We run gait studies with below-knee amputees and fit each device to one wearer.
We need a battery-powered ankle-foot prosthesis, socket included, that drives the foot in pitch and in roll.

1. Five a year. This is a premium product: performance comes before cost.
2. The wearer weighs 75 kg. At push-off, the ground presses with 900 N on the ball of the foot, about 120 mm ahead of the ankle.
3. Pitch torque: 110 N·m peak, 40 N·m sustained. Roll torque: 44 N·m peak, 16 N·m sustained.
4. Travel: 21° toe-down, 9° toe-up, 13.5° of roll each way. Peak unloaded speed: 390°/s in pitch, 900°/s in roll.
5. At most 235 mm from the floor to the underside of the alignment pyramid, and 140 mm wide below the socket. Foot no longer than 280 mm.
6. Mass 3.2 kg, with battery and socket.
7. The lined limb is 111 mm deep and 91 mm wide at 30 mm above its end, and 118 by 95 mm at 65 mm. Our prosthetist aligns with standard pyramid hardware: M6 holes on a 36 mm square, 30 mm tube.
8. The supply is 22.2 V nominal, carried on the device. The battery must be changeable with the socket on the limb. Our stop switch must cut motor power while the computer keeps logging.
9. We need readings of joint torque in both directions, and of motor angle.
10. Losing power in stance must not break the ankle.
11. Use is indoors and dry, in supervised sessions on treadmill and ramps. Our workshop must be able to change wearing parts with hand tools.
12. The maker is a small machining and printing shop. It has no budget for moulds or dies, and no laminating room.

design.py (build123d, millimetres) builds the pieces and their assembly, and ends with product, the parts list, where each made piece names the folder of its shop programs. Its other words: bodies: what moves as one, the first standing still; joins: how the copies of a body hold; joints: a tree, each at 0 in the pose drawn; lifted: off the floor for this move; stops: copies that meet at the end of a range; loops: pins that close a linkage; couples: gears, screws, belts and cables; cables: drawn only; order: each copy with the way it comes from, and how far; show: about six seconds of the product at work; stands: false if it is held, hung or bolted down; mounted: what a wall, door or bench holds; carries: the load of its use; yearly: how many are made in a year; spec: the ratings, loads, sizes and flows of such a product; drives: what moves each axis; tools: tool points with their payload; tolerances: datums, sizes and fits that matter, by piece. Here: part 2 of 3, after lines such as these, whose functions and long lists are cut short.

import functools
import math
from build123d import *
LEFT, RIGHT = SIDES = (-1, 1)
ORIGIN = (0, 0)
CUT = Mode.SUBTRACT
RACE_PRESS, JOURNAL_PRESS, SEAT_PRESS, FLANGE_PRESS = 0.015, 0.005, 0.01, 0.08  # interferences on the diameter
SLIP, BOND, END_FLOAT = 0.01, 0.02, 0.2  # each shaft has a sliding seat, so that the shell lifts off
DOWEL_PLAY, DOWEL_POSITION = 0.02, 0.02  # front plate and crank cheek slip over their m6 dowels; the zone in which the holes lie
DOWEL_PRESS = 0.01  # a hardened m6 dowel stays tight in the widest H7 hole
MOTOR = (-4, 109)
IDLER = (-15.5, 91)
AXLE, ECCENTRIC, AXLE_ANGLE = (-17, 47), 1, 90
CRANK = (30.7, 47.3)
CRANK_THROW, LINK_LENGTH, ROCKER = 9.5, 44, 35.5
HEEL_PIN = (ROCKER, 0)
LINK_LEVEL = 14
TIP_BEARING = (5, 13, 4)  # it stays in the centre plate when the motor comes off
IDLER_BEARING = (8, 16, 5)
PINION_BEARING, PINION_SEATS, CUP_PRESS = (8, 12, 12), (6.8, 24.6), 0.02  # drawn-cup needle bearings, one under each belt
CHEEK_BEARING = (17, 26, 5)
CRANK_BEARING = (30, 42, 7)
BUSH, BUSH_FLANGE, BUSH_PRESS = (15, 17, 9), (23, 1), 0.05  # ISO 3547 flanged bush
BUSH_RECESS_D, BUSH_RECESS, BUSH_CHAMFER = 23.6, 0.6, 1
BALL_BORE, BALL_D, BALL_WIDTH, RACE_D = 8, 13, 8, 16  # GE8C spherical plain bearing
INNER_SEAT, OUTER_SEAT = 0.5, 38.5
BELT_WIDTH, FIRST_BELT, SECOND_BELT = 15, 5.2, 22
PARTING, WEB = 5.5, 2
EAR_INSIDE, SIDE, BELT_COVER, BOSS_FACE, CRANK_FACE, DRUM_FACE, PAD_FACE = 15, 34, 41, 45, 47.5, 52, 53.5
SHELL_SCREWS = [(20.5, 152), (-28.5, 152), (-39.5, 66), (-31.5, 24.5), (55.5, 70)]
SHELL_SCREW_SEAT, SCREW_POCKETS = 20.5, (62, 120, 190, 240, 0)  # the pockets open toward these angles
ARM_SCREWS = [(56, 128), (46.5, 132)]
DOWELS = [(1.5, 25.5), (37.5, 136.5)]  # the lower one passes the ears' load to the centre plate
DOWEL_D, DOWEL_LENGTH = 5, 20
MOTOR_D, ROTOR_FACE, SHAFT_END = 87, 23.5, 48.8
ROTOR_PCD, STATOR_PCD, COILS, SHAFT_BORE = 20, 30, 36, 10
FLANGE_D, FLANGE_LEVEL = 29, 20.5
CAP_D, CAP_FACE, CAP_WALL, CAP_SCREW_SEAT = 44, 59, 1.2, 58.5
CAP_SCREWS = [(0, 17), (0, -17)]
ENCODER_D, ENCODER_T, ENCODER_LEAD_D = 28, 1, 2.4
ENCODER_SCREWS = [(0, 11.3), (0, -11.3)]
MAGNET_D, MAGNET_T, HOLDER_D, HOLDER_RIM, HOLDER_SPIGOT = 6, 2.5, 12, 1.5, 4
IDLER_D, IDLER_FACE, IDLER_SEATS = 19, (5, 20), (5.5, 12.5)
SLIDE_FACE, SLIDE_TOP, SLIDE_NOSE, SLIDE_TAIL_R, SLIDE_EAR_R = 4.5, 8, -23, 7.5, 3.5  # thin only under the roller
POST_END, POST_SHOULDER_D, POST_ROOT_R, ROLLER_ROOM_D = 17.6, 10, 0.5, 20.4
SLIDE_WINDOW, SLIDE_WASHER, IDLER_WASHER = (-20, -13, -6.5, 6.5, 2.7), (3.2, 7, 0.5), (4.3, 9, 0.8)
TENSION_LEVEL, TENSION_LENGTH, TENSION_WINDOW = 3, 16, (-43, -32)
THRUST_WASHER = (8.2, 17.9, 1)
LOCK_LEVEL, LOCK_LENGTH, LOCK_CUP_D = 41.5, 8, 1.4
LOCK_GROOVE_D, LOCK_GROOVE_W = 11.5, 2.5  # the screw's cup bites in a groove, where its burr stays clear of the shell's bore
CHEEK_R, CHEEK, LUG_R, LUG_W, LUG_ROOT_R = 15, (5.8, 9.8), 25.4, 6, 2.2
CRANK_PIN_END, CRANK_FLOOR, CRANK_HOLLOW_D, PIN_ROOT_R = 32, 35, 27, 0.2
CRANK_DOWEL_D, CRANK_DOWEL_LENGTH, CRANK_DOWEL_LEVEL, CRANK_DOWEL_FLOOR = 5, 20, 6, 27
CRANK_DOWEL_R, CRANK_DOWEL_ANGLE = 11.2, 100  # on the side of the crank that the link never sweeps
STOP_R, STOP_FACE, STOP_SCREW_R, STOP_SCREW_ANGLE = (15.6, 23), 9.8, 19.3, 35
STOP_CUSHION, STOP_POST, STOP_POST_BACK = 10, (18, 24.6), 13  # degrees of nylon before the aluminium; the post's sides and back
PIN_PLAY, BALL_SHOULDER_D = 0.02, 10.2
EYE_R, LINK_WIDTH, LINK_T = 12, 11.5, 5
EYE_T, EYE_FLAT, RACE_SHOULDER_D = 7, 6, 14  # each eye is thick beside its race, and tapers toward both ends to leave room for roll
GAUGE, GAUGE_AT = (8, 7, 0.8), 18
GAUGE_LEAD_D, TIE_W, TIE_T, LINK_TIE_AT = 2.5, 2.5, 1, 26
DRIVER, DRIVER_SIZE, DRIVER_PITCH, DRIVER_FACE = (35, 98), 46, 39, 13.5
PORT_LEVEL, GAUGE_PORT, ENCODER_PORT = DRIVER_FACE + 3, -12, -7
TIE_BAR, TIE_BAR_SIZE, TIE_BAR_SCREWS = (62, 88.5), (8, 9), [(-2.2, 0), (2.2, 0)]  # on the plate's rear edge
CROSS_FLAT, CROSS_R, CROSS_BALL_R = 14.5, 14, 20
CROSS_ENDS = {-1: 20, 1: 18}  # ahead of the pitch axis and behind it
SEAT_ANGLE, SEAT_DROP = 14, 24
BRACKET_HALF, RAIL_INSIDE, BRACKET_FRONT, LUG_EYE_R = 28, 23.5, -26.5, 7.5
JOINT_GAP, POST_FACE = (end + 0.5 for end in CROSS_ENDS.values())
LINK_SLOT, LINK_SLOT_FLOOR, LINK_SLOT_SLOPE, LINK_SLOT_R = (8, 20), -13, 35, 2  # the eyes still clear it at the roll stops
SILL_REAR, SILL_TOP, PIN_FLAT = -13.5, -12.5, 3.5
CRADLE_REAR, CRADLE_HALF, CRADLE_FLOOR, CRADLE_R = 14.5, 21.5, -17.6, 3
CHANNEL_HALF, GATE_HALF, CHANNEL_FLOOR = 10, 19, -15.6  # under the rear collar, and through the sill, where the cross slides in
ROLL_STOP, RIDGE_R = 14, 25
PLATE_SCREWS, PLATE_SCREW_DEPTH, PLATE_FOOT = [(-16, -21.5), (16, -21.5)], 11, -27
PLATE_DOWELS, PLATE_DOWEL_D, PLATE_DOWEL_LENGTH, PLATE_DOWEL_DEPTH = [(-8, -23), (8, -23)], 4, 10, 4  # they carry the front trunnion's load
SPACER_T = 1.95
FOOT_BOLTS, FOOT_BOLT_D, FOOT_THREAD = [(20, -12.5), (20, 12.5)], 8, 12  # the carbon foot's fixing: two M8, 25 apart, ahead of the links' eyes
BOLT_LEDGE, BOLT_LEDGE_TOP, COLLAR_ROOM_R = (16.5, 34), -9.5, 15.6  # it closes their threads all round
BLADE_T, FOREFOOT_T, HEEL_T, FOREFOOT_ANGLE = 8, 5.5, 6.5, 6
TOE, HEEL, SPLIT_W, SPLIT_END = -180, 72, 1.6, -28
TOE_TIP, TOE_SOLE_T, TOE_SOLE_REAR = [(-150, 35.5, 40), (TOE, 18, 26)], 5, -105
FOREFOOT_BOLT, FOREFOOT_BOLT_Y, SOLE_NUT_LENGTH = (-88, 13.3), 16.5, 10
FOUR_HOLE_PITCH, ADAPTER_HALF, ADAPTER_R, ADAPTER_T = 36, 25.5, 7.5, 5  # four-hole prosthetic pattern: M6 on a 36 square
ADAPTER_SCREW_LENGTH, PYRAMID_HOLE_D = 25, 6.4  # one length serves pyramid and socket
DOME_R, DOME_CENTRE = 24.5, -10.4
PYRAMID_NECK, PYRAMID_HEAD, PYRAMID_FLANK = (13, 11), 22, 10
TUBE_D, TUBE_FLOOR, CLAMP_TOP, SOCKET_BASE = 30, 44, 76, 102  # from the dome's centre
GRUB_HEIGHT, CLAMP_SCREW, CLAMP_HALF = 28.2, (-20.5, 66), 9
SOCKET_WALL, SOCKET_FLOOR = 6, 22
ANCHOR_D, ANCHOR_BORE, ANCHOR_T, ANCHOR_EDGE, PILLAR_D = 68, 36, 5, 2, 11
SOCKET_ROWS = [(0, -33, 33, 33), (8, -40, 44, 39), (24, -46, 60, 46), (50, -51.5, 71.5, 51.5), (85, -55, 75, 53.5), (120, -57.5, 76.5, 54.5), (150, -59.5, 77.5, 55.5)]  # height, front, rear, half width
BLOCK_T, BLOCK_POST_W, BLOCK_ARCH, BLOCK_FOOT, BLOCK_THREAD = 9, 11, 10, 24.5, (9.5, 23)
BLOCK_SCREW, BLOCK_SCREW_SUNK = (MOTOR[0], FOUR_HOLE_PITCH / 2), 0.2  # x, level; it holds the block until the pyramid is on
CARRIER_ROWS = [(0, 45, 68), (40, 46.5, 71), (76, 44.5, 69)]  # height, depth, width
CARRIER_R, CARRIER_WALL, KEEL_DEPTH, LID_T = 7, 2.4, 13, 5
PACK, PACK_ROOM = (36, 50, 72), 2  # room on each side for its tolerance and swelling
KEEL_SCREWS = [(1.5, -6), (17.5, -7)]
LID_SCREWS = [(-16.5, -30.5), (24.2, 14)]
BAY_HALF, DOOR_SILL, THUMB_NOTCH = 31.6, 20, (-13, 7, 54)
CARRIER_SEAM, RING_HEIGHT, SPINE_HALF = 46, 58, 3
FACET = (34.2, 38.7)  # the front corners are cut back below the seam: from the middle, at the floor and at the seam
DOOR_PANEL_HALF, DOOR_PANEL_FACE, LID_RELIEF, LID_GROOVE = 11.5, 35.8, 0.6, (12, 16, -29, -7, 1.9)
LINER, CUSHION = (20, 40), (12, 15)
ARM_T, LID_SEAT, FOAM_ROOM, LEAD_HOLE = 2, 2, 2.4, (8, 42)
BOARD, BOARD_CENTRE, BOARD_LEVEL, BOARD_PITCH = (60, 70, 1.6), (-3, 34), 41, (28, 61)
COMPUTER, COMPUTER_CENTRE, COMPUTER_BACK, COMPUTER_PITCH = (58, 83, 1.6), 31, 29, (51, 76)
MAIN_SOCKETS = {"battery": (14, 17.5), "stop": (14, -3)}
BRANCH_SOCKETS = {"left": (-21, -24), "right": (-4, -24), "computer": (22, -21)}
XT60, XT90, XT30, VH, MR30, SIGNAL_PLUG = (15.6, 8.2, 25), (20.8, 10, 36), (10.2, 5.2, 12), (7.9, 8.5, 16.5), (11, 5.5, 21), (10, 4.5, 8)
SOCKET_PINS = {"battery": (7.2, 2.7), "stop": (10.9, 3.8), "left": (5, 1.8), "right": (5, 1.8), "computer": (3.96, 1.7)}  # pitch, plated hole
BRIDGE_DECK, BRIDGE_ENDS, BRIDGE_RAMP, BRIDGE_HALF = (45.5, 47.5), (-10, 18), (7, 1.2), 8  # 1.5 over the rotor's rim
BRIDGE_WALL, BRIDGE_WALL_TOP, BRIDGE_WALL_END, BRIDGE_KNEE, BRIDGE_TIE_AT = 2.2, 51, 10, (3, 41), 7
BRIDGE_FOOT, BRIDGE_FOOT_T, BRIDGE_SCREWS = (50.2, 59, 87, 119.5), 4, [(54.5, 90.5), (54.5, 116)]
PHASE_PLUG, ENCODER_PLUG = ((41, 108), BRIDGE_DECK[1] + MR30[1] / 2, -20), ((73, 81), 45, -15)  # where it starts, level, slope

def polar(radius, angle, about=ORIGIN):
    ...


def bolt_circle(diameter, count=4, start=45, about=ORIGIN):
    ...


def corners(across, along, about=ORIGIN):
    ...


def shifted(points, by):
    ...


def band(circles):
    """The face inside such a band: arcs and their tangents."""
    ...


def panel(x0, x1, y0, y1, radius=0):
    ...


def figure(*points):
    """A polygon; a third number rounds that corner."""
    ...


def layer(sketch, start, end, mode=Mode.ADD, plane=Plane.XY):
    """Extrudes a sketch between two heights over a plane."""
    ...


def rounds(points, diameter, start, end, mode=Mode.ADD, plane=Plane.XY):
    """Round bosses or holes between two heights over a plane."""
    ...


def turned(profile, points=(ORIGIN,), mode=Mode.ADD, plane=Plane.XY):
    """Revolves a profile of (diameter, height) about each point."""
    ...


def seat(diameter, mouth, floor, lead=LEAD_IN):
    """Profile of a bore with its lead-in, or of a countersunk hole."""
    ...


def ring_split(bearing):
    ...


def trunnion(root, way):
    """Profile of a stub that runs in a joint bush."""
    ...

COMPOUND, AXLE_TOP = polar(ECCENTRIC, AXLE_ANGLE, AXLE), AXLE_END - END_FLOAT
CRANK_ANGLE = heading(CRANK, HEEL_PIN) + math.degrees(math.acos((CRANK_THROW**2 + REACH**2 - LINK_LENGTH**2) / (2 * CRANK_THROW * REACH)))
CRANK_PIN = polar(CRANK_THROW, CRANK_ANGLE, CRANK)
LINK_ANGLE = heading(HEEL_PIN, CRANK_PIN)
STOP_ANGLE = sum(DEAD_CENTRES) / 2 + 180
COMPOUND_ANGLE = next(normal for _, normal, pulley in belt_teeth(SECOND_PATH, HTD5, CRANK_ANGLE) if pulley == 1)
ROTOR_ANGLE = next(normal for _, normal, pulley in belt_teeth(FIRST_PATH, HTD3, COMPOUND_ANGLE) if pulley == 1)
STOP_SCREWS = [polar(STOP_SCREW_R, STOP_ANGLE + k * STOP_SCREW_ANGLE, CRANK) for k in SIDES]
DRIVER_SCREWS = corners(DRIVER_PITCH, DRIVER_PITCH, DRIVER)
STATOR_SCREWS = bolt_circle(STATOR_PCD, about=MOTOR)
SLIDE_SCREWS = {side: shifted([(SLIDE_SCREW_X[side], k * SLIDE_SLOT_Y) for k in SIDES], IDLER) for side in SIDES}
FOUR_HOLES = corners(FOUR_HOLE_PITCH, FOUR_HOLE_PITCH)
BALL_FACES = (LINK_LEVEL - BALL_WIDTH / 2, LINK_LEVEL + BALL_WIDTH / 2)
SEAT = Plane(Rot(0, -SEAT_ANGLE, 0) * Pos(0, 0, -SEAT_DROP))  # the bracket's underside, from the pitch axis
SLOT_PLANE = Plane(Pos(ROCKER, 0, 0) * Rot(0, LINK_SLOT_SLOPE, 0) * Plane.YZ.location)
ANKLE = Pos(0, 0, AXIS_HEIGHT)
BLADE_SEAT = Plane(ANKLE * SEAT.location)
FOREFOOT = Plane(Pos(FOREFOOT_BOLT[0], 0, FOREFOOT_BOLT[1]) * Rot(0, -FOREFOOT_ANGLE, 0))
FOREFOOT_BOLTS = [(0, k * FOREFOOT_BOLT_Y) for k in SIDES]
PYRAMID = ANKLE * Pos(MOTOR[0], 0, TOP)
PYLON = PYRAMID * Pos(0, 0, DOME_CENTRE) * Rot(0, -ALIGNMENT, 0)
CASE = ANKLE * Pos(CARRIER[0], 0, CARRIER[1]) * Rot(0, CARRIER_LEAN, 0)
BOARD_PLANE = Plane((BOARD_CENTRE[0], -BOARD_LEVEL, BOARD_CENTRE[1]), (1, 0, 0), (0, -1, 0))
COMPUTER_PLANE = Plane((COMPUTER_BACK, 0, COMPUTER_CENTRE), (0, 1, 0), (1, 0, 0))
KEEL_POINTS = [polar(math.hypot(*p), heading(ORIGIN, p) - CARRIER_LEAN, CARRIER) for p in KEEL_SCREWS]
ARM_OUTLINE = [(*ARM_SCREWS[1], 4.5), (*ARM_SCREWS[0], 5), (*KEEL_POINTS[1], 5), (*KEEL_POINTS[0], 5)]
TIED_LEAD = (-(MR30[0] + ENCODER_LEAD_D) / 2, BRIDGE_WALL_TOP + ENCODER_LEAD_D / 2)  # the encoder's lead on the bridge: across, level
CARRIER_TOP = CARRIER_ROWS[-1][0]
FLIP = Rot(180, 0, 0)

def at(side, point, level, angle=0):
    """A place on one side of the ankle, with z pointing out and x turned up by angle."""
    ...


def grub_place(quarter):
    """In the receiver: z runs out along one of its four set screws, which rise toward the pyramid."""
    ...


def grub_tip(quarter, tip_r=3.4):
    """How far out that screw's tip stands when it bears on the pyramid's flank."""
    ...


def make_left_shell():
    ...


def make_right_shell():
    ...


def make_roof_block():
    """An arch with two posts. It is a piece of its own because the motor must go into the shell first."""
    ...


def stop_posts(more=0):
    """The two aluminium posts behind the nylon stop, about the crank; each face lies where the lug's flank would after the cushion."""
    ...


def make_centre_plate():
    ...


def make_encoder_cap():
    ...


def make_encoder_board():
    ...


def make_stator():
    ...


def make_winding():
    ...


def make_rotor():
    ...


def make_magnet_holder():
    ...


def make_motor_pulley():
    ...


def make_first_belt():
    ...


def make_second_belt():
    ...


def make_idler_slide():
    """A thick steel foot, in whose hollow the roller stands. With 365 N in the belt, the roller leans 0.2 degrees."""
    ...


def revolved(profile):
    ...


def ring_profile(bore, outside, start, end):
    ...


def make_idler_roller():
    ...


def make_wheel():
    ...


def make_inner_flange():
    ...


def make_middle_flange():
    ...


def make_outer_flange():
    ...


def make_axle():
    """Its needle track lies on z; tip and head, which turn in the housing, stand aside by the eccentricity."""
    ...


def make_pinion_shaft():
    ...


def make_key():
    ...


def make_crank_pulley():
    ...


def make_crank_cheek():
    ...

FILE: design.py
def make_crank_stop():
    """Half a ring about +x. Its ends take the cheek's lug at both dead centres, and bear on the centre plate's posts."""
    face = LUG_W / 2
    half = [(STOP_R[1], 10, 8), (STOP_POST_BACK + 2, STOP_POST[0] + 2), (STOP_POST_BACK - 4, STOP_POST[0] + 2), (face + 4.4, LUG_R - 1), (face, LUG_R), (face, CHEEK_R + LUG_ROOT_R),
            (face + LUG_ROOT_R, CHEEK_R - 1)]
    with BuildPart() as stop:
        layer(figure(*half, *[(x, -y, *rest) for x, y, *rest in reversed(half)]), PARTING, STOP_FACE)
        rounds([ORIGIN], 2 * STOP_R[0], PARTING, STOP_FACE, CUT)
        for post in stop_posts(0.1):
            layer(post, PARTING, STOP_FACE, CUT)
        rounds([polar(STOP_SCREW_R, k * STOP_SCREW_ANGLE) for k in SIDES], 2.9, PARTING, STOP_FACE, CUT)
    return stop.part


def make_link():
    eyes, hollow = [ORIGIN, (LINK_LENGTH, 0)], 6
    waist, neck = LINK_WIDTH / 2 + hollow, 13.8
    swell = [(EYE_FLAT - 2 * EYE_R, LINK_T - EYE_T / 2), (-EYE_FLAT, EYE_T / 2), (EYE_FLAT, EYE_T / 2), (EYE_R, LINK_T / 2, hollow)]
    face = swell + [(LINK_LENGTH - x, *rest) for x, *rest in reversed(swell)]
    with BuildPart() as link:
        layer(band([(0, 0, EYE_R), (neck, -waist, -hollow), (LINK_LENGTH - neck, -waist, -hollow), (LINK_LENGTH, 0, EYE_R), (LINK_LENGTH - neck, waist, -hollow),
                    (neck, waist, -hollow)]), -EYE_T / 2, EYE_T / 2)
        layer(figure(*[(x, -z, *rest) for x, z, *rest in face], *reversed(face)), -2 * EYE_R, 2 * EYE_R, Mode.INTERSECT, Plane.XZ)
        turned(seat(RACE_D - RACE_PRESS, EYE_T / 2, -LINK_T / 2), eyes, CUT)
        rounds(eyes, RACE_SHOULDER_D, -EYE_T / 2, 0, CUT)
    return link.part


def make_strain_gauge():
    with BuildPart() as gauge:
        Box(*GAUGE, align=(Align.CENTER, Align.CENTER, Align.MIN))
    return gauge.part


def cable_tie(bundle, head):
    """A strap drawn tight round these circles, with its head."""
    with BuildPart() as tie:
        layer(band([(x, y, r + TIE_T) for x, y, r in bundle]), 0, TIE_W)
        layer(Pos(*head) * panel(-1.8, 1.8, -1.8, 1.8, 0.5), -0.8, TIE_W + 0.8)
        layer(band(bundle), -1, TIE_W + 1, CUT)
    return tie.part


def make_link_tie():
    """Round the link and, toward +x, the gauge's lead."""
    x, y = LINK_WIDTH / 2, LINK_T / 2
    return cable_tie([(-x, -y, BOND), (x, -y, BOND), (x + GAUGE_LEAD_D / 2, 0, GAUGE_LEAD_D / 2), (x, y, BOND), (-x, y, BOND)], (-x - 1.8, 0))


def make_link_ball():
    with BuildPart() as ball:
        Sphere(BALL_D / 2)
        Box(BALL_D + 1, BALL_D + 1, BALL_WIDTH, mode=Mode.INTERSECT)
        for k in SIDES:
            turned(seat(BALL_BORE, k * BALL_WIDTH / 2, 0), mode=CUT)
    return ball.part


def make_link_race():
    with BuildPart() as race:
        Cylinder(RACE_D / 2, LINK_T)
        Sphere(BALL_D / 2 + 0.02, mode=CUT)
    return race.part


# ---------------------------------------------------------------- two-axis joint and foot
def cross_profile():
    """A ball with a collar at each end of the roll axis."""
    blend, (front, rear) = math.sqrt(CROSS_BALL_R**2 - CROSS_R**2), CROSS_ENDS.values()
    with BuildSketch() as profile:
        with BuildLine():
            Polyline((-blend, CROSS_R), (-front, CROSS_R), (-front, 0), (rear, 0), (rear, CROSS_R), (blend, CROSS_R))
            ThreePointArc((blend, CROSS_R), (0, CROSS_BALL_R), (-blend, CROSS_R))
        make_face()
    return profile.sketch


def make_joint_cross():
    with BuildPart() as cross:
        revolve(cross_profile(), Axis.X)
        Box(3 * CROSS_BALL_R, 2 * CROSS_FLAT, 2 * CROSS_FLAT, mode=Mode.INTERSECT)
        for plane, near, far in ((Plane.YZ, CROSS_ENDS[1], CROSS_ENDS[-1]), (Plane.XZ, CROSS_FLAT, CROSS_FLAT)):
            turned([(0, near), *bush_seat(near, 1), *reversed(bush_seat(far, -1)), (0, -far)], mode=CUT, plane=plane)
    return cross.part


def bush_seat(face, way):
    """Profile of the recess for a bush's flange, and of the chamfer that clears its bend."""
    floor = face - BUSH_RECESS
    return [(d, way * h) for d, h in ((BUSH_RECESS_D, face), (BUSH_RECESS_D, floor), (BUSH[1] + 2 * BUSH_CHAMFER, floor), (BUSH[1], floor - BUSH_CHAMFER))]


def make_joint_bush():
    (bore, outside, length), (flange_d, flange_t) = BUSH, BUSH_FLANGE
    return revolved([(bore, flange_t), (flange_d, flange_t), (flange_d, 0), (outside + BUSH_PRESS, 0), (outside + BUSH_PRESS, flange_t - length), (bore, flange_t - length)])


def on_plane(plane, along, up=0):
    """A point of a sloping face, in side view."""
    point = plane.from_local_coords((along, 0, up))
    return (point.X, point.Z)


def cradle():
    """Room for the cross and the ears. Its floor rises to a ridge, whose slopes take the cross's flat underside at both ends of roll."""
    ridge = -CROSS_FLAT / math.cos(math.radians(ROLL_STOP))
    eaves = (ridge - CRADLE_FLOOR) / math.tan(math.radians(ROLL_STOP))
    half = [(eaves, CRADLE_FLOOR, 4), (BRACKET_HALF, CRADLE_FLOOR), (BRACKET_HALF, 0)]
    with BuildPart() as room:
        layer(figure((0, ridge, RIDGE_R), *half, *[(-y, *rest) for y, *rest in reversed(half)]), -JOINT_GAP, POST_FACE, plane=Plane.YZ)
        layer(panel(SILL_REAR, CRADLE_REAR, -CRADLE_HALF, CRADLE_HALF, 5), -SEAT_DROP, SILL_TOP + 1, Mode.INTERSECT)
        walls = [face for face in room.faces() if abs(face.normal_at().Z) < 0.01]
        fillet([edge for wall in walls for edge in wall.edges() if edge.bounding_box().max.Z < ridge], CRADLE_R)
    return room.part


def make_foot_bracket():
    with BuildPart() as bracket:
        # A tray whose two rails sweep up from the sill to the lugs
        layer(band([(*on_plane(SEAT, -30, 3), 3), (*on_plane(SEAT, 34, 3), 3), (*HEEL_PIN, LUG_EYE_R), (-13, 43, -57), (BRACKET_FRONT + 2.5, -15.2, 2)]),
              -BRACKET_HALF, BRACKET_HALF, plane=Plane.XZ)
        fillet(bracket.faces().sort_by(Axis.Y)[0].edges() + bracket.faces().sort_by(Axis.Y)[-1].edges(), 1)
        for end, floor in ((BOLT_LEDGE[0], SILL_TOP), (POST_FACE, BOLT_LEDGE_TOP)):
            layer(panel(-40, end, -RAIL_INSIDE, RAIL_INSIDE, 4.2), floor, 12, CUT)
        layer(panel(-40, -JOINT_GAP, -RAIL_INSIDE, RAIL_INSIDE, 3.2), -35, 0, CUT)
        add(cradle(), mode=CUT)
        for half, end in ((GATE_HALF, -JOINT_GAP), (CHANNEL_HALF, POST_FACE)):
            layer(panel(-half, half, CHANNEL_FLOOR, 0, 4.2), 0, end, CUT, Plane.YZ)
        rounds([ORIGIN], 2 * COLLAR_ROOM_R, 0, POST_FACE, CUT, Plane.YZ)
        # The post with the rear roll trunnion, between the slots for the links, whose floors rise to the ledge for the foot bolts
        layer(band([(*HEEL_PIN, LUG_EYE_R), (POST_FACE + 1, 9, 1), (POST_FACE + 1, -13, 1)]), -LINK_SLOT[0], LINK_SLOT[0], plane=Plane.XZ)
        for k in SIDES:
            layer(panel(k * LINK_SLOT[0], k * LINK_SLOT[1], LINK_SLOT_FLOOR, 15, LINK_SLOT_R), -20, 15, CUT, SLOT_PLANE)
            layer(panel(k * LINK_SLOT[0], k * LINK_SLOT[1], BOLT_LEDGE_TOP, 15, LINK_SLOT_R), *BOLT_LEDGE, CUT, Plane.YZ)
        turned(trunnion(POST_FACE, -1), plane=Plane.YZ)
        for k in SIDES:
            turned(seat(BALL_BORE, k * BRACKET_HALF, 0), [HEEL_PIN], CUT, Plane.XZ)
        rounds([ORIGIN], 4, ROCKER, 50, CUT, Plane.YZ)  # the pin's set screw
        rounds(PLATE_SCREWS, 4, -JOINT_GAP, PLATE_SCREW_DEPTH - JOINT_GAP, CUT, Plane.YZ)
        rounds(PLATE_DOWELS, PLATE_DOWEL_D - DOWEL_PRESS, -JOINT_GAP, SILL_REAR, CUT, Plane.YZ)
        rounds(FOOT_BOLTS, FOOT_BOLT_D, 0, FOOT_THREAD, CUT, SEAT)
    return bracket.part


def make_front_plate():
    half = [(17.2, PLATE_FOOT + 3, 3), (*PLATE_SCREWS[1], 4.2), (18, -7, -8)]
    with BuildPart() as plate:
        layer(band([(0, 0, 9.5), *[(-y, z, r) for y, z, r in reversed(half)], *half]), BRACKET_FRONT, -JOINT_GAP, plane=Plane.YZ)
        turned(trunnion(-JOINT_GAP, 1), plane=Plane.YZ)
        rounds(PLATE_SCREWS, 4.3, BRACKET_FRONT, -JOINT_GAP, CUT, Plane.YZ)
        turned(seat(PLATE_DOWEL_D + DOWEL_PLAY, -JOINT_GAP, -JOINT_GAP - PLATE_DOWEL_DEPTH), PLATE_DOWELS, CUT, Plane.YZ)
    return plate.part


def heel_pin_profile():
    d = BALL_BORE - PIN_PLAY
    return [(0, -BRACKET_HALF), (d - 1, -BRACKET_HALF), (d, 0.5 - BRACKET_HALF), (d, BRACKET_HALF - 0.5), (d - 1, BRACKET_HALF), (0, BRACKET_HALF)]


def make_heel_pin():
    with BuildPart() as pin:
        turned(heel_pin_profile())
        for k in SIDES:
            rounds([ORIGIN], 4, k * BRACKET_HALF, k * (BRACKET_HALF - 7), CUT)  # tapped for drawing out
        layer(panel(PIN_FLAT, 5, -5, 5), -3.5, 3.5, CUT)  # flat for the set screw
    return pin.part


def ball_spacer_profile():
    return ring_profile(BALL_BORE + 0.1, 10, 0, SPACER_T)


def make_ball_spacer():
    return revolved(ball_spacer_profile())


def foot_plan(rear, front, tip):
    half = [(rear, 27, 8), (-25, 27, 150), (-85, 34.5, 150), *tip]
    return figure(*half, *front, *[(x, -y, r) for x, y, r in reversed(half)])


def crossing(a, b, under_a, under_b):
    """Where two sloping faces meet, in side view."""
    p, q = on_plane(a, 0, -under_a), on_plane(b, 0, -under_b)
    m, n = a.x_dir.Z / a.x_dir.X, b.x_dir.Z / b.x_dir.X
    x = (q[1] - p[1] + m * p[0] - n * q[0]) / (m - n)
    return (x, p[1] + m * (x - p[0]))


def toe_underside():
    return [(TOE - 2, 20), (*on_plane(FOREFOOT, -41, -FOREFOOT_T), 170)]


def make_foot_blade():
    with BuildPart() as blade:
        layer(figure(on_plane(BLADE_SEAT, 47), (*crossing(BLADE_SEAT, FOREFOOT, 0, 0), 250), (*on_plane(FOREFOOT, -44), 170), (TOE - 1, 23),
                     *toe_underside(), (*crossing(BLADE_SEAT, FOREFOOT, BLADE_T, FOREFOOT_T), 250), on_plane(BLADE_SEAT, 47, -BLADE_T)),
              -40, 40, plane=Plane.XZ)
        layer(foot_plan(50, [], TOE_TIP), -5, 60, Mode.INTERSECT)
        layer(panel(TOE - 5, SPLIT_END, -SPLIT_W / 2, SPLIT_W / 2, 0.7), -5, 60, CUT)
        rounds(FOOT_BOLTS, FOOT_BOLT_D + 0.2, -10, 1, CUT, BLADE_SEAT)
        rounds(FOREFOOT_BOLTS, 8.1, -10, 1, CUT, FOREFOOT)
    return blade.part


def make_toe_sole():
    """Crepe under the forefoot, slit like the blade."""
    top = [*toe_underside(), on_plane(FOREFOOT, 0, -FOREFOOT_T)]
    with BuildPart() as sole:
        layer(figure(*[(x, z - TOE_SOLE_T, *rest) for x, z, *rest in top], *reversed(top)), -40, 40, plane=Plane.XZ)
        layer(foot_plan(HEEL, [], TOE_TIP), -5, 60, Mode.INTERSECT)
        layer(panel(TOE_SOLE_REAR, 0, -40, 40), -5, 60, CUT)
        layer(panel(TOE - 5, TOE_SOLE_REAR - 5, -SPLIT_W / 2, SPLIT_W / 2, 0.7), -5, 60, CUT)
    return sole.part

def make_heel_blade():
    sole = -FOREFOOT_T - HEEL_T
    with BuildPart() as blade:
        layer(figure(on_plane(FOREFOOT, -14, -FOREFOOT_T), (*on_plane(FOREFOOT, 92, -FOREFOOT_T), 110), (50, 6, 60), (HEEL + 1, 10), (HEEL + 2, 3.5), (50, -1.2, 60), (27, 4), (27, 6),
                     (*on_plane(FOREFOOT, 92, sole), 110), on_plane(FOREFOOT, -14, sole)), -40, 40, plane=Plane.XZ)
        layer(foot_plan(HEEL, [], [(-100, 34.7, 4)]), -5, 60, Mode.INTERSECT)
        for start, end in ((TOE, SPLIT_END), (20, HEEL + 5)):
            layer(panel(start, end, -SPLIT_W / 2, SPLIT_W / 2, 0.7), -5, 60, CUT)
        rounds(FOREFOOT_BOLTS, 8.1, sole, 0, CUT, FOREFOOT)
        rounds(FOREFOOT_BOLTS, 15.2, sole - 1, sole + 1.2, CUT, FOREFOOT)
    return blade.part


def make_sole_nut():
    return revolved([(6, 0), (15, 0), (15, 1.2), (8, 1.2), (8, SOLE_NUT_LENGTH), (6, SOLE_NUT_LENGTH)])


# ---------------------------------------------------------------- pyramid and socket
def adapter_outline(more=0):
    half = ADAPTER_HALF + more
    return panel(-half, half, -half, half, ADAPTER_R + more)


def make_pyramid():
    neck, neck_z = PYRAMID_NECK
    with BuildPart() as pyramid:
        with Locations((0, 0, DOME_CENTRE)):
            Sphere(DOME_R)
        rounds([ORIGIN], 3 * DOME_R, ADAPTER_T, neck_z, Mode.INTERSECT)
        with BuildPart() as plate:
            layer(adapter_outline(), 0, ADAPTER_T)
            fillet(plate.edges().group_by(Axis.Z)[-1], 0.6)
        extrude(Pos(0, 0, neck_z) * panel(-neck / 2, neck / 2, -neck / 2, neck / 2, 1), amount=PYRAMID_HEAD - neck_z, taper=-PYRAMID_FLANK)
        turned(seat(6.4, ADAPTER_T, 0, 3.52), FOUR_HOLES, CUT)
        rounds(FOUR_HOLES, 13.6, ADAPTER_T, neck_z, CUT)
    return pyramid.part


def make_receiver():
    with BuildPart() as receiver:
        turned([(0, 17.6), (38, 17.6), (41, 20, 2), (41, 31, 0.8), (38.5, 31.6), (38.5, 35, 1), (34, 38, 2), (34, 48), (36, 50), (36, CLAMP_TOP, 1), (0, CLAMP_TOP)])
        layer(band([(*CLAMP_SCREW, 5.5), (-8, 63, 11)]), -CLAMP_HALF, CLAMP_HALF, plane=Plane.XZ)
        Sphere(DOME_R, mode=CUT)
        layer(panel(-12.5, 12.5, -12.5, 12.5, 5), 10, 38, CUT)
        rounds([ORIGIN], TUBE_D, TUBE_FLOOR, CLAMP_TOP, CUT)
        layer(panel(-30, 0, -0.8, 0.8), 52, CLAMP_TOP, CUT)
        rounds([CLAMP_SCREW], 5.4, 0, CLAMP_HALF, CUT, Plane.XZ)
        rounds([CLAMP_SCREW], 9, CLAMP_HALF, 20, CUT, Plane.XZ)
        rounds([CLAMP_SCREW], 5, -CLAMP_HALF, 0, CUT, Plane.XZ)
        for quarter in range(4):
            rounds([ORIGIN], 8, 8, 25, CUT, Plane(grub_place(quarter)))
    return receiver.part


def make_socket_adapter():
    under = SOCKET_BASE - ADAPTER_T
    with BuildPart() as adapter:
        layer(adapter_outline(), under, SOCKET_BASE)
        turned([(TUBE_D - 4, TUBE_FLOOR), (TUBE_D, TUBE_FLOOR), (TUBE_D, CLAMP_TOP + 1), (35, CLAMP_TOP + 1), (35, under), (TUBE_D - 4, under)])
        turned(seat(6.4, under, SOCKET_BASE, 3.52), FOUR_HOLES, CUT)
    return adapter.part


def socket_body(rows):
    with BuildPart() as body:
        for height, front, rear, half in rows:
            with BuildSketch(Plane.XY.offset(height)):
                with BuildLine():
                    Spline([((front + rear) / 2 + x * (rear - front) / 2, y * half) for x, y in bolt_circle(2, 12, 90)], periodic=True)
                make_face()
        loft()
    return body.part


def make_socket():
    room = [(SOCKET_FLOOR, -36, 42, 36), (32, -40.5, 55, 40.5)]
    room += [(h + 2, front + SOCKET_WALL, rear - SOCKET_WALL, half - SOCKET_WALL) for h, front, rear, half in SOCKET_ROWS[3:]]
    with BuildPart() as socket:
        add(socket_body(SOCKET_ROWS))
        add(socket_body(room), mode=CUT)
        # The brim rises beside the knee and dips behind it
        layer(figure((-80, 106), (-50, 108, 20), (-12, 142, 30), (45, 100, 50), (100, 98), (100, 180), (-80, 180)), -70, 70, CUT, Plane.XZ)
        # The anchor is bedded flush in the floor with epoxy
        turned(anchor_profile(0.3, SOCKET_FLOOR + 1), mode=CUT)
        rounds(FOUR_HOLES, PILLAR_D + 0.4, 0, SOCKET_FLOOR, CUT)
    return socket.part


def anchor_profile(more, top):
    bore, outside, under = ANCHOR_BORE - 2 * more, ANCHOR_D + 2 * more, SOCKET_FLOOR - ANCHOR_T
    return [(bore, under), (outside, under, ANCHOR_EDGE), (outside, top), (bore, top)]


def make_socket_anchor():
    """Its four pillars reach through the socket's floor, so that the screws clamp metal on metal."""
    with BuildPart() as anchor:
        turned(anchor_profile(0, SOCKET_FLOOR))
        rounds(FOUR_HOLES, PILLAR_D, 0, SOCKET_FLOOR)
        rounds(FOUR_HOLES, 6, 0, SOCKET_FLOOR, CUT)
    return anchor.part


# ---------------------------------------------------------------- battery and electronics
def carrier_section(height, depth, width, radius=CARRIER_R):
    return Pos(0, 0, height) * panel(-depth / 2, depth / 2, -width / 2, width / 2, radius)


def cut_facets(deeper=0):
    low, high = (size - deeper for size in FACET)
    for k in SIDES:
        layer(figure((low, 0), (2 * high, 0), (2 * high, CARRIER_SEAM), (high, CARRIER_SEAM)), -25, 25, CUT, Plane(Rot(0, 0, 135 * k) * Plane.XZ.location))


def carrier_skin():
    """The case's outside, with its facets and the seam round its waist."""
    with BuildPart() as skin:
        loft([carrier_section(*row) for row in CARRIER_ROWS])
        cut_facets()
        _, depth, width = CARRIER_ROWS[1]
        layer(carrier_section(0, depth + 4, width + 4) - carrier_section(0, depth - 1.2, width - 1.4), CARRIER_SEAM - 0.5, CARRIER_SEAM + 0.5, CUT)
    return skin.part


def make_battery_carrier():
    bay, rib = (size / 2 + PACK_ROOM for size in PACK[:2])
    with BuildPart() as carrier:
        add(carrier_skin())
        layer(panel(-bay - 4, -bay, -SPINE_HALF, SPINE_HALF, 1), 0, CARRIER_TOP)  # spine
        layer(figure((-8, 0), (0, -KEEL_DEPTH, 3), (22.5, -KEEL_DEPTH, 3), (22.5, 0)), -SIDE, SIDE, plane=Plane.XZ)
        layer(panel(2, 18, -22, 22, 3), -KEEL_DEPTH, 0, CUT)
        rounds(corners(*BOARD_PITCH)[:1], 8, -14, 0, plane=BOARD_PLANE)  # this boss stands on a facet
        with BuildPart(mode=CUT):
            layer(panel(-bay, bay, -BAY_HALF, BAY_HALF, CARRIER_R - CARRIER_WALL), CARRIER_WALL, CARRIER_TOP)
            cut_facets(CARRIER_WALL)
        # The right wall comes off with the lid, and the left one has a notch: the pack is pinched, and leaves sideways under the calf
        layer(panel(-bay, bay, 0, 2 * BAY_HALF), DOOR_SILL, CARRIER_TOP, CUT)
        layer(panel(*THUMB_NOTCH, CARRIER_TOP + 10, 5), rib, 2 * BAY_HALF, CUT, Plane.XZ)
        # Ribs with a lead-in centre the pack
        for k, top in ((LEFT, THUMB_NOTCH[2]), (RIGHT, DOOR_SILL)):
            for x in (-10, 8):
                layer(figure((k * rib, 1), (k * (BAY_HALF + 1), 1), (k * (BAY_HALF + 1), top - 1), (k * rib, top - 9, 3)), x - 2, x + 2, plane=Plane.YZ)
        for screw, diameter in zip(LID_SCREWS, (7, 8)):
            rounds([screw], diameter, CARRIER_TOP - 10, CARRIER_TOP)
        rounds(corners(*BOARD_PITCH), 8, -8, 0, plane=BOARD_PLANE)
        rounds(corners(*COMPUTER_PITCH), 8, -8, 0, plane=COMPUTER_PLANE)
        # Holes for heat-set inserts
        rounds(corners(*BOARD_PITCH), 4, -6, 0, CUT, BOARD_PLANE)
        rounds(corners(*COMPUTER_PITCH), 4, -6, 0, CUT, COMPUTER_PLANE)
        rounds(LID_SCREWS, 4, CARRIER_TOP - 7, CARRIER_TOP, CUT)
        for k in SIDES:
            rounds(KEEL_SCREWS, 4, k * SIDE, k * (SIDE - 7.5), CUT, Plane.XZ)
        layer(band([(*LEAD_HOLE, 4), (LEAD_HOLE[0], CARRIER_TOP + 5, 4)]), -30, -19, CUT, Plane.YZ)  # open to the top: the pack lifts out with its lead
    return carrier.part


def make_battery_lid():
    _, depth, width = CARRIER_ROWS[-1]
    skin, door = carrier_skin(), PACK[0] / 2 + PACK_ROOM - 0.3
    with BuildPart() as lid:
        loft([carrier_section(0, depth, width), carrier_section(3, depth - 1.5, width - 1.5), carrier_section(LID_T, depth - 6, width - 6)])
        rounds([LID_SCREWS[1]], 8, 0, LID_SEAT)
        # The spine runs on over its top, beside a finger groove
        layer(panel(2 - depth / 2, depth / 2 - 2, -SPINE_HALF, SPINE_HALF, 1), 0, LID_T + LID_RELIEF)
        layer(panel(*LID_GROOVE), LID_T - LID_RELIEF, LID_T, CUT)
        # Its skirt is the case's right wall, with a raised panel on each side of the seam; the upper one arches over the ring and its stud
        with BuildPart():
            with Locations((0, 0, -CARRIER_TOP)):
                add(skin)
            layer(panel(-door, door, BAY_HALF, 2 * BAY_HALF), DOOR_SILL + 0.3 - CARRIER_TOP, 0, Mode.INTERSECT)
        turned([(12, -33), (19, -33), (19, -36.5), (17, -37.5), (12, -37.5)], [(0, RING_HEIGHT - CARRIER_TOP)], plane=Plane.XZ)
        half, ring, seam = DOOR_PANEL_HALF, RING_HEIGHT - CARRIER_TOP, CARRIER_SEAM - CARRIER_TOP
        for outline in (band([(0, ring, half - 1), (1 - half, seam + 2.2, 1), (half - 1, seam + 2.2, 1)]), panel(-half, half, DOOR_SILL + 5 - CARRIER_TOP, seam - 1.2, 1)):
            layer(outline, -DOOR_PANEL_FACE, -BAY_HALF, plane=Plane.XZ)
        rounds([(0, ring)], 8, -DOOR_PANEL_FACE - 1, -BAY_HALF, plane=Plane.XZ)
        layer(panel(-17, 17, -24, 24, 3), 0, FOAM_ROOM, CUT)
        rounds(LID_SCREWS, 3.4, 0, LID_T, CUT)
        rounds(LID_SCREWS, 6.2, LID_SEAT, LID_T, CUT)
    return lid.part


def make_battery():
    depth, width, height = PACK
    with BuildPart() as battery:
        Box(depth, width, height, align=(Align.CENTER, Align.CENTER, Align.MIN))
        fillet(battery.edges(), 2)
    return battery.part


def make_battery_pad():
    with BuildPart() as pad:
        layer(panel(-15, 15, -22, 22, 3), 0, CARRIER_TOP + FOAM_ROOM - CARRIER_WALL - PACK[2])
    return pad.part


def make_battery_liner():
    """Foam of 3, as the pack squeezes it."""
    with BuildPart() as liner:
        Box(PACK_ROOM, *LINER)
    return liner.part


def make_battery_cushion():
    """Foam of 8 between the ribs, as the pack squeezes it."""
    with BuildPart() as cushion:
        Box(CUSHION[0], BAY_HALF - PACK[1] / 2, CUSHION[1])
    return cushion.part


def make_tie_bar():
    """x is up, y across and z rearward. A tie through each slot binds the gauge and encoder leads to that end."""
    (depth, height), end = TIE_BAR_SIZE, PORT_LEVEL - GAUGE_LEAD_D / 2
    with BuildPart() as bar:
        layer(panel(-height / 2, height / 2, -end, end, 1), 0, depth)
        for k in SIDES:
            layer(panel(-height, height, k * (end - 3), k * (end - 5)), depth / 2 - 1.6, depth / 2 + 1.6, CUT)
        rounds(TIE_BAR_SCREWS, 2.4, 0, depth, CUT)
    return bar.part


def make_lead_tie():
    x, lead, r = TIE_BAR_SIZE[1] / 2, (ENCODER_PORT - GAUGE_PORT) / 2, GAUGE_LEAD_D / 2
    half = [(x, PORT_LEVEL - r - 3, BOND), (x - 1, PORT_LEVEL - r - 1, 1 + BOND), (lead, PORT_LEVEL, r)]
    return cable_tie(half + [(-x, y, r) for x, y, r in reversed(half)], (0, PORT_LEVEL + r + 1.8))


@functools.cache
def make_left_lead_bridge():
    """A trough that stands on the post behind the side window, and carries the phase and encoder leads over the rotor's rim."""
    (under, deck), (front, rear), (start, _, slope) = BRIDGE_DECK, BRIDGE_ENDS, PHASE_PLUG
    lengthwise, trough = Plane(Pos(*start) * Rot(0, 0, slope) * Plane.XZ.location), BRIDGE_HALF - BRIDGE_WALL
    with BuildPart() as bridge:
        layer(panel(*BRIDGE_FOOT, 3), SIDE, SIDE + BRIDGE_FOOT_T)
        layer(figure((front, under), (BRIDGE_KNEE[0], under, 1), (*BRIDGE_KNEE, 2), (BRIDGE_WALL_END, SIDE), (rear, SIDE), (rear, deck, 1), (BRIDGE_WALL_END, deck),
                     (BRIDGE_WALL_END, BRIDGE_WALL_TOP, 1), (front, BRIDGE_WALL_TOP, 3)), -BRIDGE_HALF, BRIDGE_HALF, plane=lengthwise)
        layer(figure((front, deck - BRIDGE_RAMP[1]), (front + BRIDGE_RAMP[0], deck), (rear, deck), (rear, BRIDGE_WALL_TOP), (front, BRIDGE_WALL_TOP)), -trough, trough, CUT, lengthwise)
        layer(panel(BRIDGE_TIE_AT - 1.7, BRIDGE_TIE_AT + 1.7, under - 2, under), -BRIDGE_HALF, BRIDGE_HALF, CUT, lengthwise)  # for the tie
        rounds(BRIDGE_SCREWS, 2.8, SIDE, SIDE + BRIDGE_FOOT_T, CUT)
    return bridge.part


def make_right_lead_bridge():
    left = make_left_lead_bridge()
    with BuildPart() as bridge:
        add(left)
        mirror(about=Plane.XZ, mode=Mode.REPLACE)
    return bridge.part


def make_bridge_tie():
    """Round the bridge, the encoder's lead and the motor's half of the phase connector; the other half still pulls out."""
    (width, thick, _), (under, deck), half = MR30, BRIDGE_DECK, BRIDGE_HALF
    corner = thick / 3
    return cable_tie([(-half, under, BOND), (half, under, BOND), (half, BRIDGE_WALL_TOP, BOND), (width / 2 - corner, deck + thick - corner, corner), (*TIED_LEAD, ENCODER_LEAD_D / 2),
                      (-half, BRIDGE_WALL_TOP, BOND)], (half + 1.8, deck))


def make_carrier_arm():
    with BuildPart() as arm:
        layer(band(ARM_OUTLINE), 0, ARM_T)
        rounds(ARM_SCREWS + KEEL_POINTS, 3.4, 0, ARM_T, CUT)
    return arm.part


def circuit_board(size, pitch):
    width, height, thick = size
    layer(panel(-width / 2, width / 2, -height / 2, height / 2, 3), 0, thick)
    rounds(corners(*pitch), 3.2, 0, thick, CUT)


def make_power_board():
    with BuildPart() as board:
        circuit_board(BOARD, BOARD_PITCH)
        for name, (x, y) in {**MAIN_SOCKETS, **BRANCH_SOCKETS}.items():
            pitch, hole = SOCKET_PINS[name]
            rounds([(x + 2, y + k * pitch / 2) if name in MAIN_SOCKETS else (x + k * pitch / 2, y) for k in SIDES], hole, 0, BOARD[2], CUT)
    return board.part


def make_computer():
    face = COMPUTER[2]
    with BuildPart() as computer:
        circuit_board(COMPUTER, COMPUTER_PITCH)
        layer(panel(-20, 20, -8, 32, 3), face, 14)  # heat sink with its fan
        turned(ring_profile(20, 37, 6, 14), [(0, 12)], CUT)
        for k in range(11):
            layer(Pos(0, 12) * Rot(0, 0, 360 * k / 11) * panel(8, 19, 2, 2.8), 6, 13)
        for x0, x1, high in ((-20, -6, 15), (-3, 12, 14), (14, 21, 10)):  # USB, network and supply sockets
            layer(panel(x0, x1, -42, -24), face, high)
        layer(panel(22, 28, 4, 26), face, 7)
    return computer.part


def make_motor_driver():
    half, screws = DRIVER_SIZE / 2, corners(DRIVER_PITCH, DRIVER_PITCH)
    with BuildPart() as driver:
        layer(panel(-half, half, -half, half, 3.5), PARTING, PARTING + 1.6)  # power stage
        layer(panel(-half, half, -half, half, 3.5), DRIVER_FACE - 1.6, DRIVER_FACE)  # controller, bridge amplifier and inertial sensor
        rounds(screws, 5, PARTING, DRIVER_FACE)
        rounds(screws, 2.8, PARTING, DRIVER_FACE, CUT)
        for x, y in corners(16, 20) + corners(16, 0)[::2]:
            layer(panel(x - 3, x + 3, y - 2.5, y + 2.5), PARTING + 1.6, PARTING + 2.8)
        layer(panel(-9, 10, -9.5, 9.5), DRIVER_FACE, DRIVER_FACE + 1.5)
        for k in SIDES:
            rounds([(3.5, k * 18), (12, k * 18)], 8, DRIVER_FACE, DRIVER_FACE + 7)
            layer(panel(-14, -3, k * 16, k * 21), DRIVER_FACE, DRIVER_FACE + 4)
        layer(panel(15, half, -15.5, 15.5), DRIVER_FACE, DRIVER_FACE + 6)  # row of keyed sockets
    return driver.part


def keyed_plug(size, start=0):
    length, width, height = size
    with BuildPart() as plug:
        layer(figure((-length / 2, -width / 2), (length / 2, -width / 2, width / 3), (length / 2, width / 2, width / 3), (-length / 2, width / 2)), start, start + height)
    return plug.part


def make_main_connector():
    return keyed_plug(XT60)


def make_stop_plug():
    return keyed_plug(XT90)


def make_computer_connector():
    return keyed_plug(VH)


def make_branch_connector():
    return keyed_plug(XT30)


def make_phase_connector():
    return keyed_plug(MR30)


def make_encoder_connector():
    return keyed_plug(SIGNAL_PLUG)


# ---------------------------------------------------------------- standard parts
def hex_socket(across, top, depth, about=ORIGIN):
    layer(figure(*bolt_circle(across / math.cos(math.pi / 6), 6, 0, about)), top - depth, top, CUT)


def shank(d, length):
    return [(d, 0.12 * d - length), (0.76 * d, -length), (0, -length)]


def cap_screw(d, length):
    """ISO 4762"""
    head, key = {2: (3.8, 1.5), 2.5: (4.5, 2), 3: (5.5, 2.5), 4: (7, 3), 5: (8.5, 4)}[d]
    with BuildPart() as screw:
        turned([(0, d), (0.9 * head, d), (head, 0.9 * d), (head, 0), (d, 0), *shank(d, length)])
        hex_socket(key, d, 0.55 * d)
    return screw.part


def button_screw(d, length):
    """ISO 7380"""
    head, key = {2.5: (4.7, 1.5), 3: (5.7, 2), 4: (7.6, 2.5)}[d]
    with BuildPart() as screw:
        turned([(0, 0.55 * d), (0.68 * head, 0.55 * d, 0.5 * d), (head, 0.1 * d), (head, 0), (d, 0), *shank(d, length)])
        hex_socket(key, 0.55 * d, 0.35 * d)
    return screw.part


def sunk_screw(d, length):
    """ISO 10642"""
    with BuildPart() as screw:
        turned([(0, 0), (2.24 * d, 0), (d, -0.62 * d), *shank(d, length)])
        hex_socket({3: 2, 4: 2.5, 6: 4}[d], 0, 0.44 * d)
    return screw.part


def set_screw(d, length):
    """ISO 4026"""
    point = min(0.12 * d, 0.6)
    with BuildPart() as screw:
        turned([(0, 0), (d, 0), (d, point - length), (d - 2 * point, -length), (0, -length)])
        hex_socket(d / 2, 0, min(0.6 * d, length / 2))
    return screw.part


def cup_screw(d, length, cup):
    """ISO 4029"""
    with BuildPart() as screw:
        turned([(0, 0), (d, 0), (d, (d - cup) / 2 - length), (cup, -length), (0, 0.3 * cup - length)])
        hex_socket(d / 2, 0, 0.6 * d)
    return screw.part


def hex_bolt(d, length):
    """ISO 4017"""
    across, high = {3: (5.5, 2), 6: (10, 4), 8: (13, 5.3)}[d]
    with BuildPart() as bolt:
        turned([(0, high), (across - 0.5, high), (1.2 * across, 0.8 * high), (1.2 * across, 0), (d, 0), *shank(d, length)])
        layer(figure(*bolt_circle(across / math.cos(math.pi / 6), 6, 0)), -length, high, Mode.INTERSECT)
    return bolt.part


def tube(bore, outside, length):
    return revolved(ring_profile(bore, outside, 0, length))


def dowel(d, length):
    return revolved([(0, 0), (d - 0.6, 0), (d, 0.3), (d, length - 0.3), (d - 0.6, length), (0, length)])


def inner_ring(bearing):
    return tube(bearing[0], ring_split(bearing), bearing[2])


def outer_ring(bearing):
    return tube(ring_split(bearing) + 0.1, bearing[1], bearing[2])


# ---------------------------------------------------------------- places
def both(piece, points, level=0, angle=0, then=Pos()):
    """Copies at these points on the left side, then on the right."""
    return [at(side, point, level, angle) * then * piece for side in SIDES for point in points]


def spread(piece, place, points, height=0, then=Pos()):
    return [place * Pos(x, y, height) * then * piece for x, y in points]


def across(piece, level, thick):
    """A flat piece that is drawn in side view, on both sides."""
    return [at(LEFT, ORIGIN, level) * piece, at(LEFT, ORIGIN, -level - thick) * piece]


def inline(side, plug):
    """Where a connector lies in its lead; z runs along the lead, and x points up."""
    point, level, slope = plug
    return at(side, point, level, slope) * Rot(0, 90, -90 * side)


def bridge_tie_place(side):
    """x points up across the bridge, y is the level, and z runs along it."""
    point, _, slope = PHASE_PLUG
    return at(side, point, 0, slope) * Plane((BRIDGE_TIE_AT + side * TIE_W / 2, 0, 0), (0, -side, 0), (-side, 0, 0)).location


BOARD_PLACE, COMPUTER_PLACE = CASE * BOARD_PLANE.location, CASE * COMPUTER_PLANE.location
SOCKET_PLACES = {
    **{name: BOARD_PLACE * Pos(*point, BOARD[2] + size[1] / 2) * Plane.YZ.location for (name, point), size in zip(MAIN_SOCKETS.items(), (XT60, XT90))},
    **{name: BOARD_PLACE * Pos(*point, BOARD[2]) for name, point in BRANCH_SOCKETS.items()},
}

if __name__ == "__main__":
    slide_screw, tension_screw, grub, spacer = hex_bolt(3, 10), set_screw(3, TENSION_LENGTH), set_screw(8, 14), make_ball_spacer()
    insert, small_screw, cover_screw, gauge = tube(3, 4, -5), button_screw(3, 6), button_screw(3, 8), make_strain_gauge()
    pinion_rings, idler_rings = [(inner_ring(b), outer_ring(b)) for b in (PINION_BEARING, IDLER_BEARING)]
    bush, washer = make_joint_bush(), tube(6.4, 14, 1.6)
    pinion_seats = [at(side, COMPOUND, level) for level in PINION_SEATS for side in SIDES]
    idler_seats = [at(side, IDLER, level) for level in IDLER_SEATS for side in SIDES]
    joint_seats = [at(side, ORIGIN, CROSS_FLAT - BUSH_RECESS) for side in SIDES] + [ANKLE * Rot(0, 90 * k, 0) * Pos(0, 0, CROSS_ENDS[k] - BUSH_RECESS) for k in SIDES]
    board_screws = [BOARD_PLACE * Pos(*p) for p in corners(*BOARD_PITCH)] + [COMPUTER_PLACE * Pos(*p) for p in corners(*COMPUTER_PITCH)]
    keel_screws = [at(side, p, SIDE) for side in SIDES for p in KEEL_POINTS]
    lid_screws = [CASE * Pos(*p, CARRIER_TOP) for p in LID_SCREWS]
    branch_connector, phase_connector, encoder_connector = make_branch_connector(), make_phase_connector(), make_encoder_connector()
    link_tie, lead_tie, bridge_tie, liner, cushion = make_link_tie(), make_lead_tie(), make_bridge_tie(), make_battery_liner(), make_battery_cushion()
    tie_bar = at(LEFT, TIE_BAR, 0) * Plane.YZ.location
    assembly = Compound(children=[
        at(LEFT, ORIGIN, 0) * make_centre_plate(),  # Centre plate-1
        at(LEFT, ORIGIN, 0) * make_left_shell(),  # Left shell-1
        at(RIGHT, ORIGIN, 0) * make_right_shell(),  # Right shell-1
        *spread(dowel(DOWEL_D, DOWEL_LENGTH), at(LEFT, ORIGIN, 0), DOWELS, -DOWEL_LENGTH / 2),  # Shell dowel
        *both(cap_screw(3, 20), SHELL_SCREWS, SHELL_SCREW_SEAT),  # Shell screw
        *both(make_stator(), [MOTOR]),  # Stator
        *both(make_winding(), [MOTOR]),  # Winding
        *both(make_rotor(), [MOTOR], 0, ROTOR_ANGLE),  # Rotor
        *both(sunk_screw(4, 10), STATOR_SCREWS, PAD_FACE),  # Stator screw
        *both(make_magnet_holder(), [MOTOR]),  # Magnet holder
        *both(tube(0, MAGNET_D, MAGNET_T), [MOTOR], SHAFT_END),  # Encoder magnet
        *both(make_encoder_board(), [MOTOR], PAD_FACE),  # Encoder board
        *both(cap_screw(2, 4), shifted(ENCODER_SCREWS, MOTOR), PAD_FACE + ENCODER_T),  # Encoder screw
        *both(make_encoder_cap(), [MOTOR]),  # Encoder cap
        *both(button_screw(2.5, 8), shifted(CAP_SCREWS, MOTOR), CAP_SCREW_SEAT),  # Cap screw
        *both(make_motor_pulley(), [MOTOR], 0, ROTOR_ANGLE),  # Motor pulley
        *both(sunk_screw(3, 6), bolt_circle(ROTOR_PCD, 4, 45 + ROTOR_ANGLE, MOTOR), FLANGE_LEVEL, then=FLIP),  # Pulley screw
        *both(inner_ring(TIP_BEARING), [MOTOR], INNER_SEAT),  # Tip bearing inner
        *both(outer_ring(TIP_BEARING), [MOTOR], INNER_SEAT),  # Tip bearing outer
        *across(make_first_belt(), FIRST_BELT, BELT_WIDTH),  # First belt
        *both(make_idler_slide(), [IDLER]),  # Idler slide
        *both(make_idler_roller(), [IDLER]),  # Idler roller
        *[place * idler_rings[0] for place in idler_seats],  # Idler bearing inner
        *[place * idler_rings[1] for place in idler_seats],  # Idler bearing outer
        *both(tube(*IDLER_WASHER), [IDLER], POST_END),  # Idler washer
        *both(button_screw(4, 8), [IDLER], POST_END + IDLER_WASHER[2]),  # Idler screw
        *[at(side, p, SLIDE_TOP) * tube(*SLIDE_WASHER) for side in SIDES for p in SLIDE_SCREWS[side]],  # Slide washer
        *[at(side, p, SLIDE_TOP + SLIDE_WASHER[2]) * slide_screw for side in SIDES for p in SLIDE_SCREWS[side]],  # Slide screw
        *both(tension_screw, [IDLER], TENSION_LEVEL, then=Pos(SLIDE_NOSE - TENSION_LENGTH, 0) * Rot(0, -90, 0)),  # Tension screw
        *both(make_axle(), [COMPOUND], 0, AXLE_ANGLE),  # Axle
        *both(cup_screw(3, LOCK_LENGTH, LOCK_CUP_D), [AXLE], LOCK_LEVEL, -90, Pos(LOCK_GROOVE_D / 2 + LOCK_LENGTH, 0) * Rot(0, 90, 0)),  # Axle screw
        *both(tube(*THRUST_WASHER), [COMPOUND], PARTING),  # Thrust washer
        *both(make_wheel(), [COMPOUND], 0, COMPOUND_ANGLE),  # Wheel
        *both(make_pinion_shaft(), [COMPOUND], 0, COMPOUND_ANGLE),  # Pinion shaft
        *both(make_key(), [COMPOUND], 0, COMPOUND_ANGLE),  # Key
        *both(make_inner_flange(), [COMPOUND]),  # Inner flange
        *both(make_middle_flange(), [COMPOUND]),  # Middle flange
        *both(make_outer_flange(), [COMPOUND]),  # Outer flange
        *[place * pinion_rings[0] for place in pinion_seats],  # Pinion bearing inner
        *[place * pinion_rings[1] for place in pinion_seats],  # Pinion bearing outer
        *across(make_second_belt(), SECOND_BELT, BELT_WIDTH),  # Second belt
        *both(make_crank_pulley(), [CRANK], 0, CRANK_ANGLE),  # Crank pulley
        *both(make_crank_cheek(), [CRANK], 0, CRANK_ANGLE),  # Crank cheek
        *both(cap_screw(4, 10), [CRANK_PIN], CRANK_FLOOR),  # Crank screw

        *both(dowel(CRANK_DOWEL_D, CRANK_DOWEL_LENGTH), [polar(CRANK_DOWEL_R, CRANK_ANGLE + CRANK_DOWEL_ANGLE, CRANK)], CRANK_DOWEL_LEVEL),  # Crank dowel
        *both(inner_ring(CRANK_BEARING), [CRANK], OUTER_SEAT),  # Crank bearing inner
        *both(outer_ring(CRANK_BEARING), [CRANK], OUTER_SEAT),  # Crank bearing outer
        *both(inner_ring(CHEEK_BEARING), [CRANK], INNER_SEAT),  # Cheek bearing inner
        *both(outer_ring(CHEEK_BEARING), [CRANK], INNER_SEAT),  # Cheek bearing outer
        *both(make_crank_stop(), [CRANK], 0, STOP_ANGLE),  # Crank stop
        *both(cap_screw(2.5, 8), STOP_SCREWS, STOP_FACE),  # Stop screw
        *both(make_link(), [HEEL_PIN], LINK_LEVEL, LINK_ANGLE),  # Link
        *[at(side, HEEL_PIN, LINK_LEVEL, LINK_ANGLE) * face * Pos(GAUGE_AT, 0, LINK_T / 2) * gauge for face in (Pos(), FLIP) for side in SIDES],  # Strain gauge
        *[at(LEFT, HEEL_PIN, -side * LINK_LEVEL, LINK_ANGLE) * Plane((LINK_TIE_AT, 0, 0), (0, -1, 0), (1, 0, 0)).location * link_tie for side in SIDES],  # Link tie
        *both(make_link_ball(), [CRANK_PIN, HEEL_PIN], LINK_LEVEL),  # Link ball
        *both(make_link_race(), [CRANK_PIN, HEEL_PIN], LINK_LEVEL),  # Link race
        ANKLE * make_joint_cross(),  # Joint cross-1
        *[place * bush for place in joint_seats],  # Joint bush
        ANKLE * make_foot_bracket(),  # Foot bracket-1
        ANKLE * make_front_plate(),  # Front plate-1
        *spread(button_screw(4, 14), ANKLE * Plane.YZ.location, PLATE_SCREWS, BRACKET_FRONT, FLIP),  # Plate screw
        *spread(dowel(PLATE_DOWEL_D, PLATE_DOWEL_LENGTH), ANKLE * Plane.YZ.location, PLATE_DOWELS, 0.5 - JOINT_GAP - PLATE_DOWEL_DEPTH),  # Plate dowel
        at(LEFT, HEEL_PIN, 0) * make_heel_pin(),  # Heel pin-1
        ANKLE * Pos(ROCKER + PIN_FLAT + 4, 0, 0) * Rot(0, 90, 0) * set_screw(4, 4),  # Pin screw-1
        *[at(side, HEEL_PIN, level) * spacer for side in SIDES for level in (BALL_FACES[0] - SPACER_T, BALL_FACES[1])],  # Ball spacer
        make_foot_blade(),  # Foot blade-1
        make_toe_sole(),  # Toe sole-1
        make_heel_blade(),  # Heel blade-1
        *spread(make_sole_nut(), FOREFOOT.location, FOREFOOT_BOLTS, -FOREFOOT_T - HEEL_T),  # Sole nut
        *spread(washer, FOREFOOT.location, FOREFOOT_BOLTS),  # Forefoot washer
        *spread(hex_bolt(6, 12), FOREFOOT.location, FOREFOOT_BOLTS, 1.6),  # Forefoot bolt
        *spread(tube(8.4, 16, 1.6), BLADE_SEAT.location, FOOT_BOLTS, -BLADE_T, FLIP),  # Foot washer
        *spread(hex_bolt(FOOT_BOLT_D, 18), BLADE_SEAT.location, FOOT_BOLTS, -BLADE_T - 1.6, FLIP),  # Foot bolt
        PYRAMID * make_pyramid(),  # Pyramid-1
        *spread(sunk_screw(6, ADAPTER_SCREW_LENGTH), PYRAMID, FOUR_HOLES, ADAPTER_T),  # Pyramid screw
        *across(make_roof_block(), (FOUR_HOLE_PITCH - BLOCK_T) / 2, BLOCK_T),  # Roof block
        *spread(sunk_screw(3, 8), PYRAMID, [(0, side * BLOCK_SCREW[1]) for side in SIDES], -BLOCK_SCREW_SUNK),  # Block screw
        PYLON * make_receiver(),  # Receiver-1
        *[PYLON * grub_place(k) * Pos(0, 0, grub_tip(k) + 14) * grub for k in range(4)],  # Alignment screw
        PYLON * Plane.XZ.location * Pos(*CLAMP_SCREW, CLAMP_HALF) * cap_screw(5, 16),  # Clamp screw-1
        PYLON * make_socket_adapter(),  # Socket adapter-1
        PYLON * Pos(0, 0, SOCKET_BASE) * make_socket(),  # Socket-1
        PYLON * Pos(0, 0, SOCKET_BASE) * make_socket_anchor(),  # Socket anchor-1
        *spread(sunk_screw(6, ADAPTER_SCREW_LENGTH), PYLON, FOUR_HOLES, SOCKET_BASE - ADAPTER_T, FLIP),  # Socket screw
        *both(make_motor_driver(), [DRIVER]),  # Motor driver
        *both(cap_screw(2.5, 12), DRIVER_SCREWS, DRIVER_FACE),  # Driver screw
        tie_bar * make_tie_bar(),  # Tie bar-1
        *spread(cap_screw(2, 12), tie_bar, TIE_BAR_SCREWS, TIE_BAR_SIZE[0]),  # Tie bar screw
        *[tie_bar * Pos(0, 0, (TIE_BAR_SIZE[0] - TIE_W) / 2) * Rot(0, 0, turn) * lead_tie for turn in (0, 180)],  # Lead tie
        *across(make_carrier_arm(), SIDE, ARM_T),  # Carrier arm
        *both(cap_screw(3, 35), ARM_SCREWS, SIDE + ARM_T),  # Arm screw
        CASE * make_battery_carrier(),  # Battery carrier-1
        *[place * insert for place in board_screws + keel_screws + lid_screws],  # Insert
        *[place * Pos(0, 0, ARM_T) * cover_screw for place in keel_screws],  # Keel screw
        CASE * Pos(0, 0, CARRIER_WALL) * make_battery(),  # Battery-1
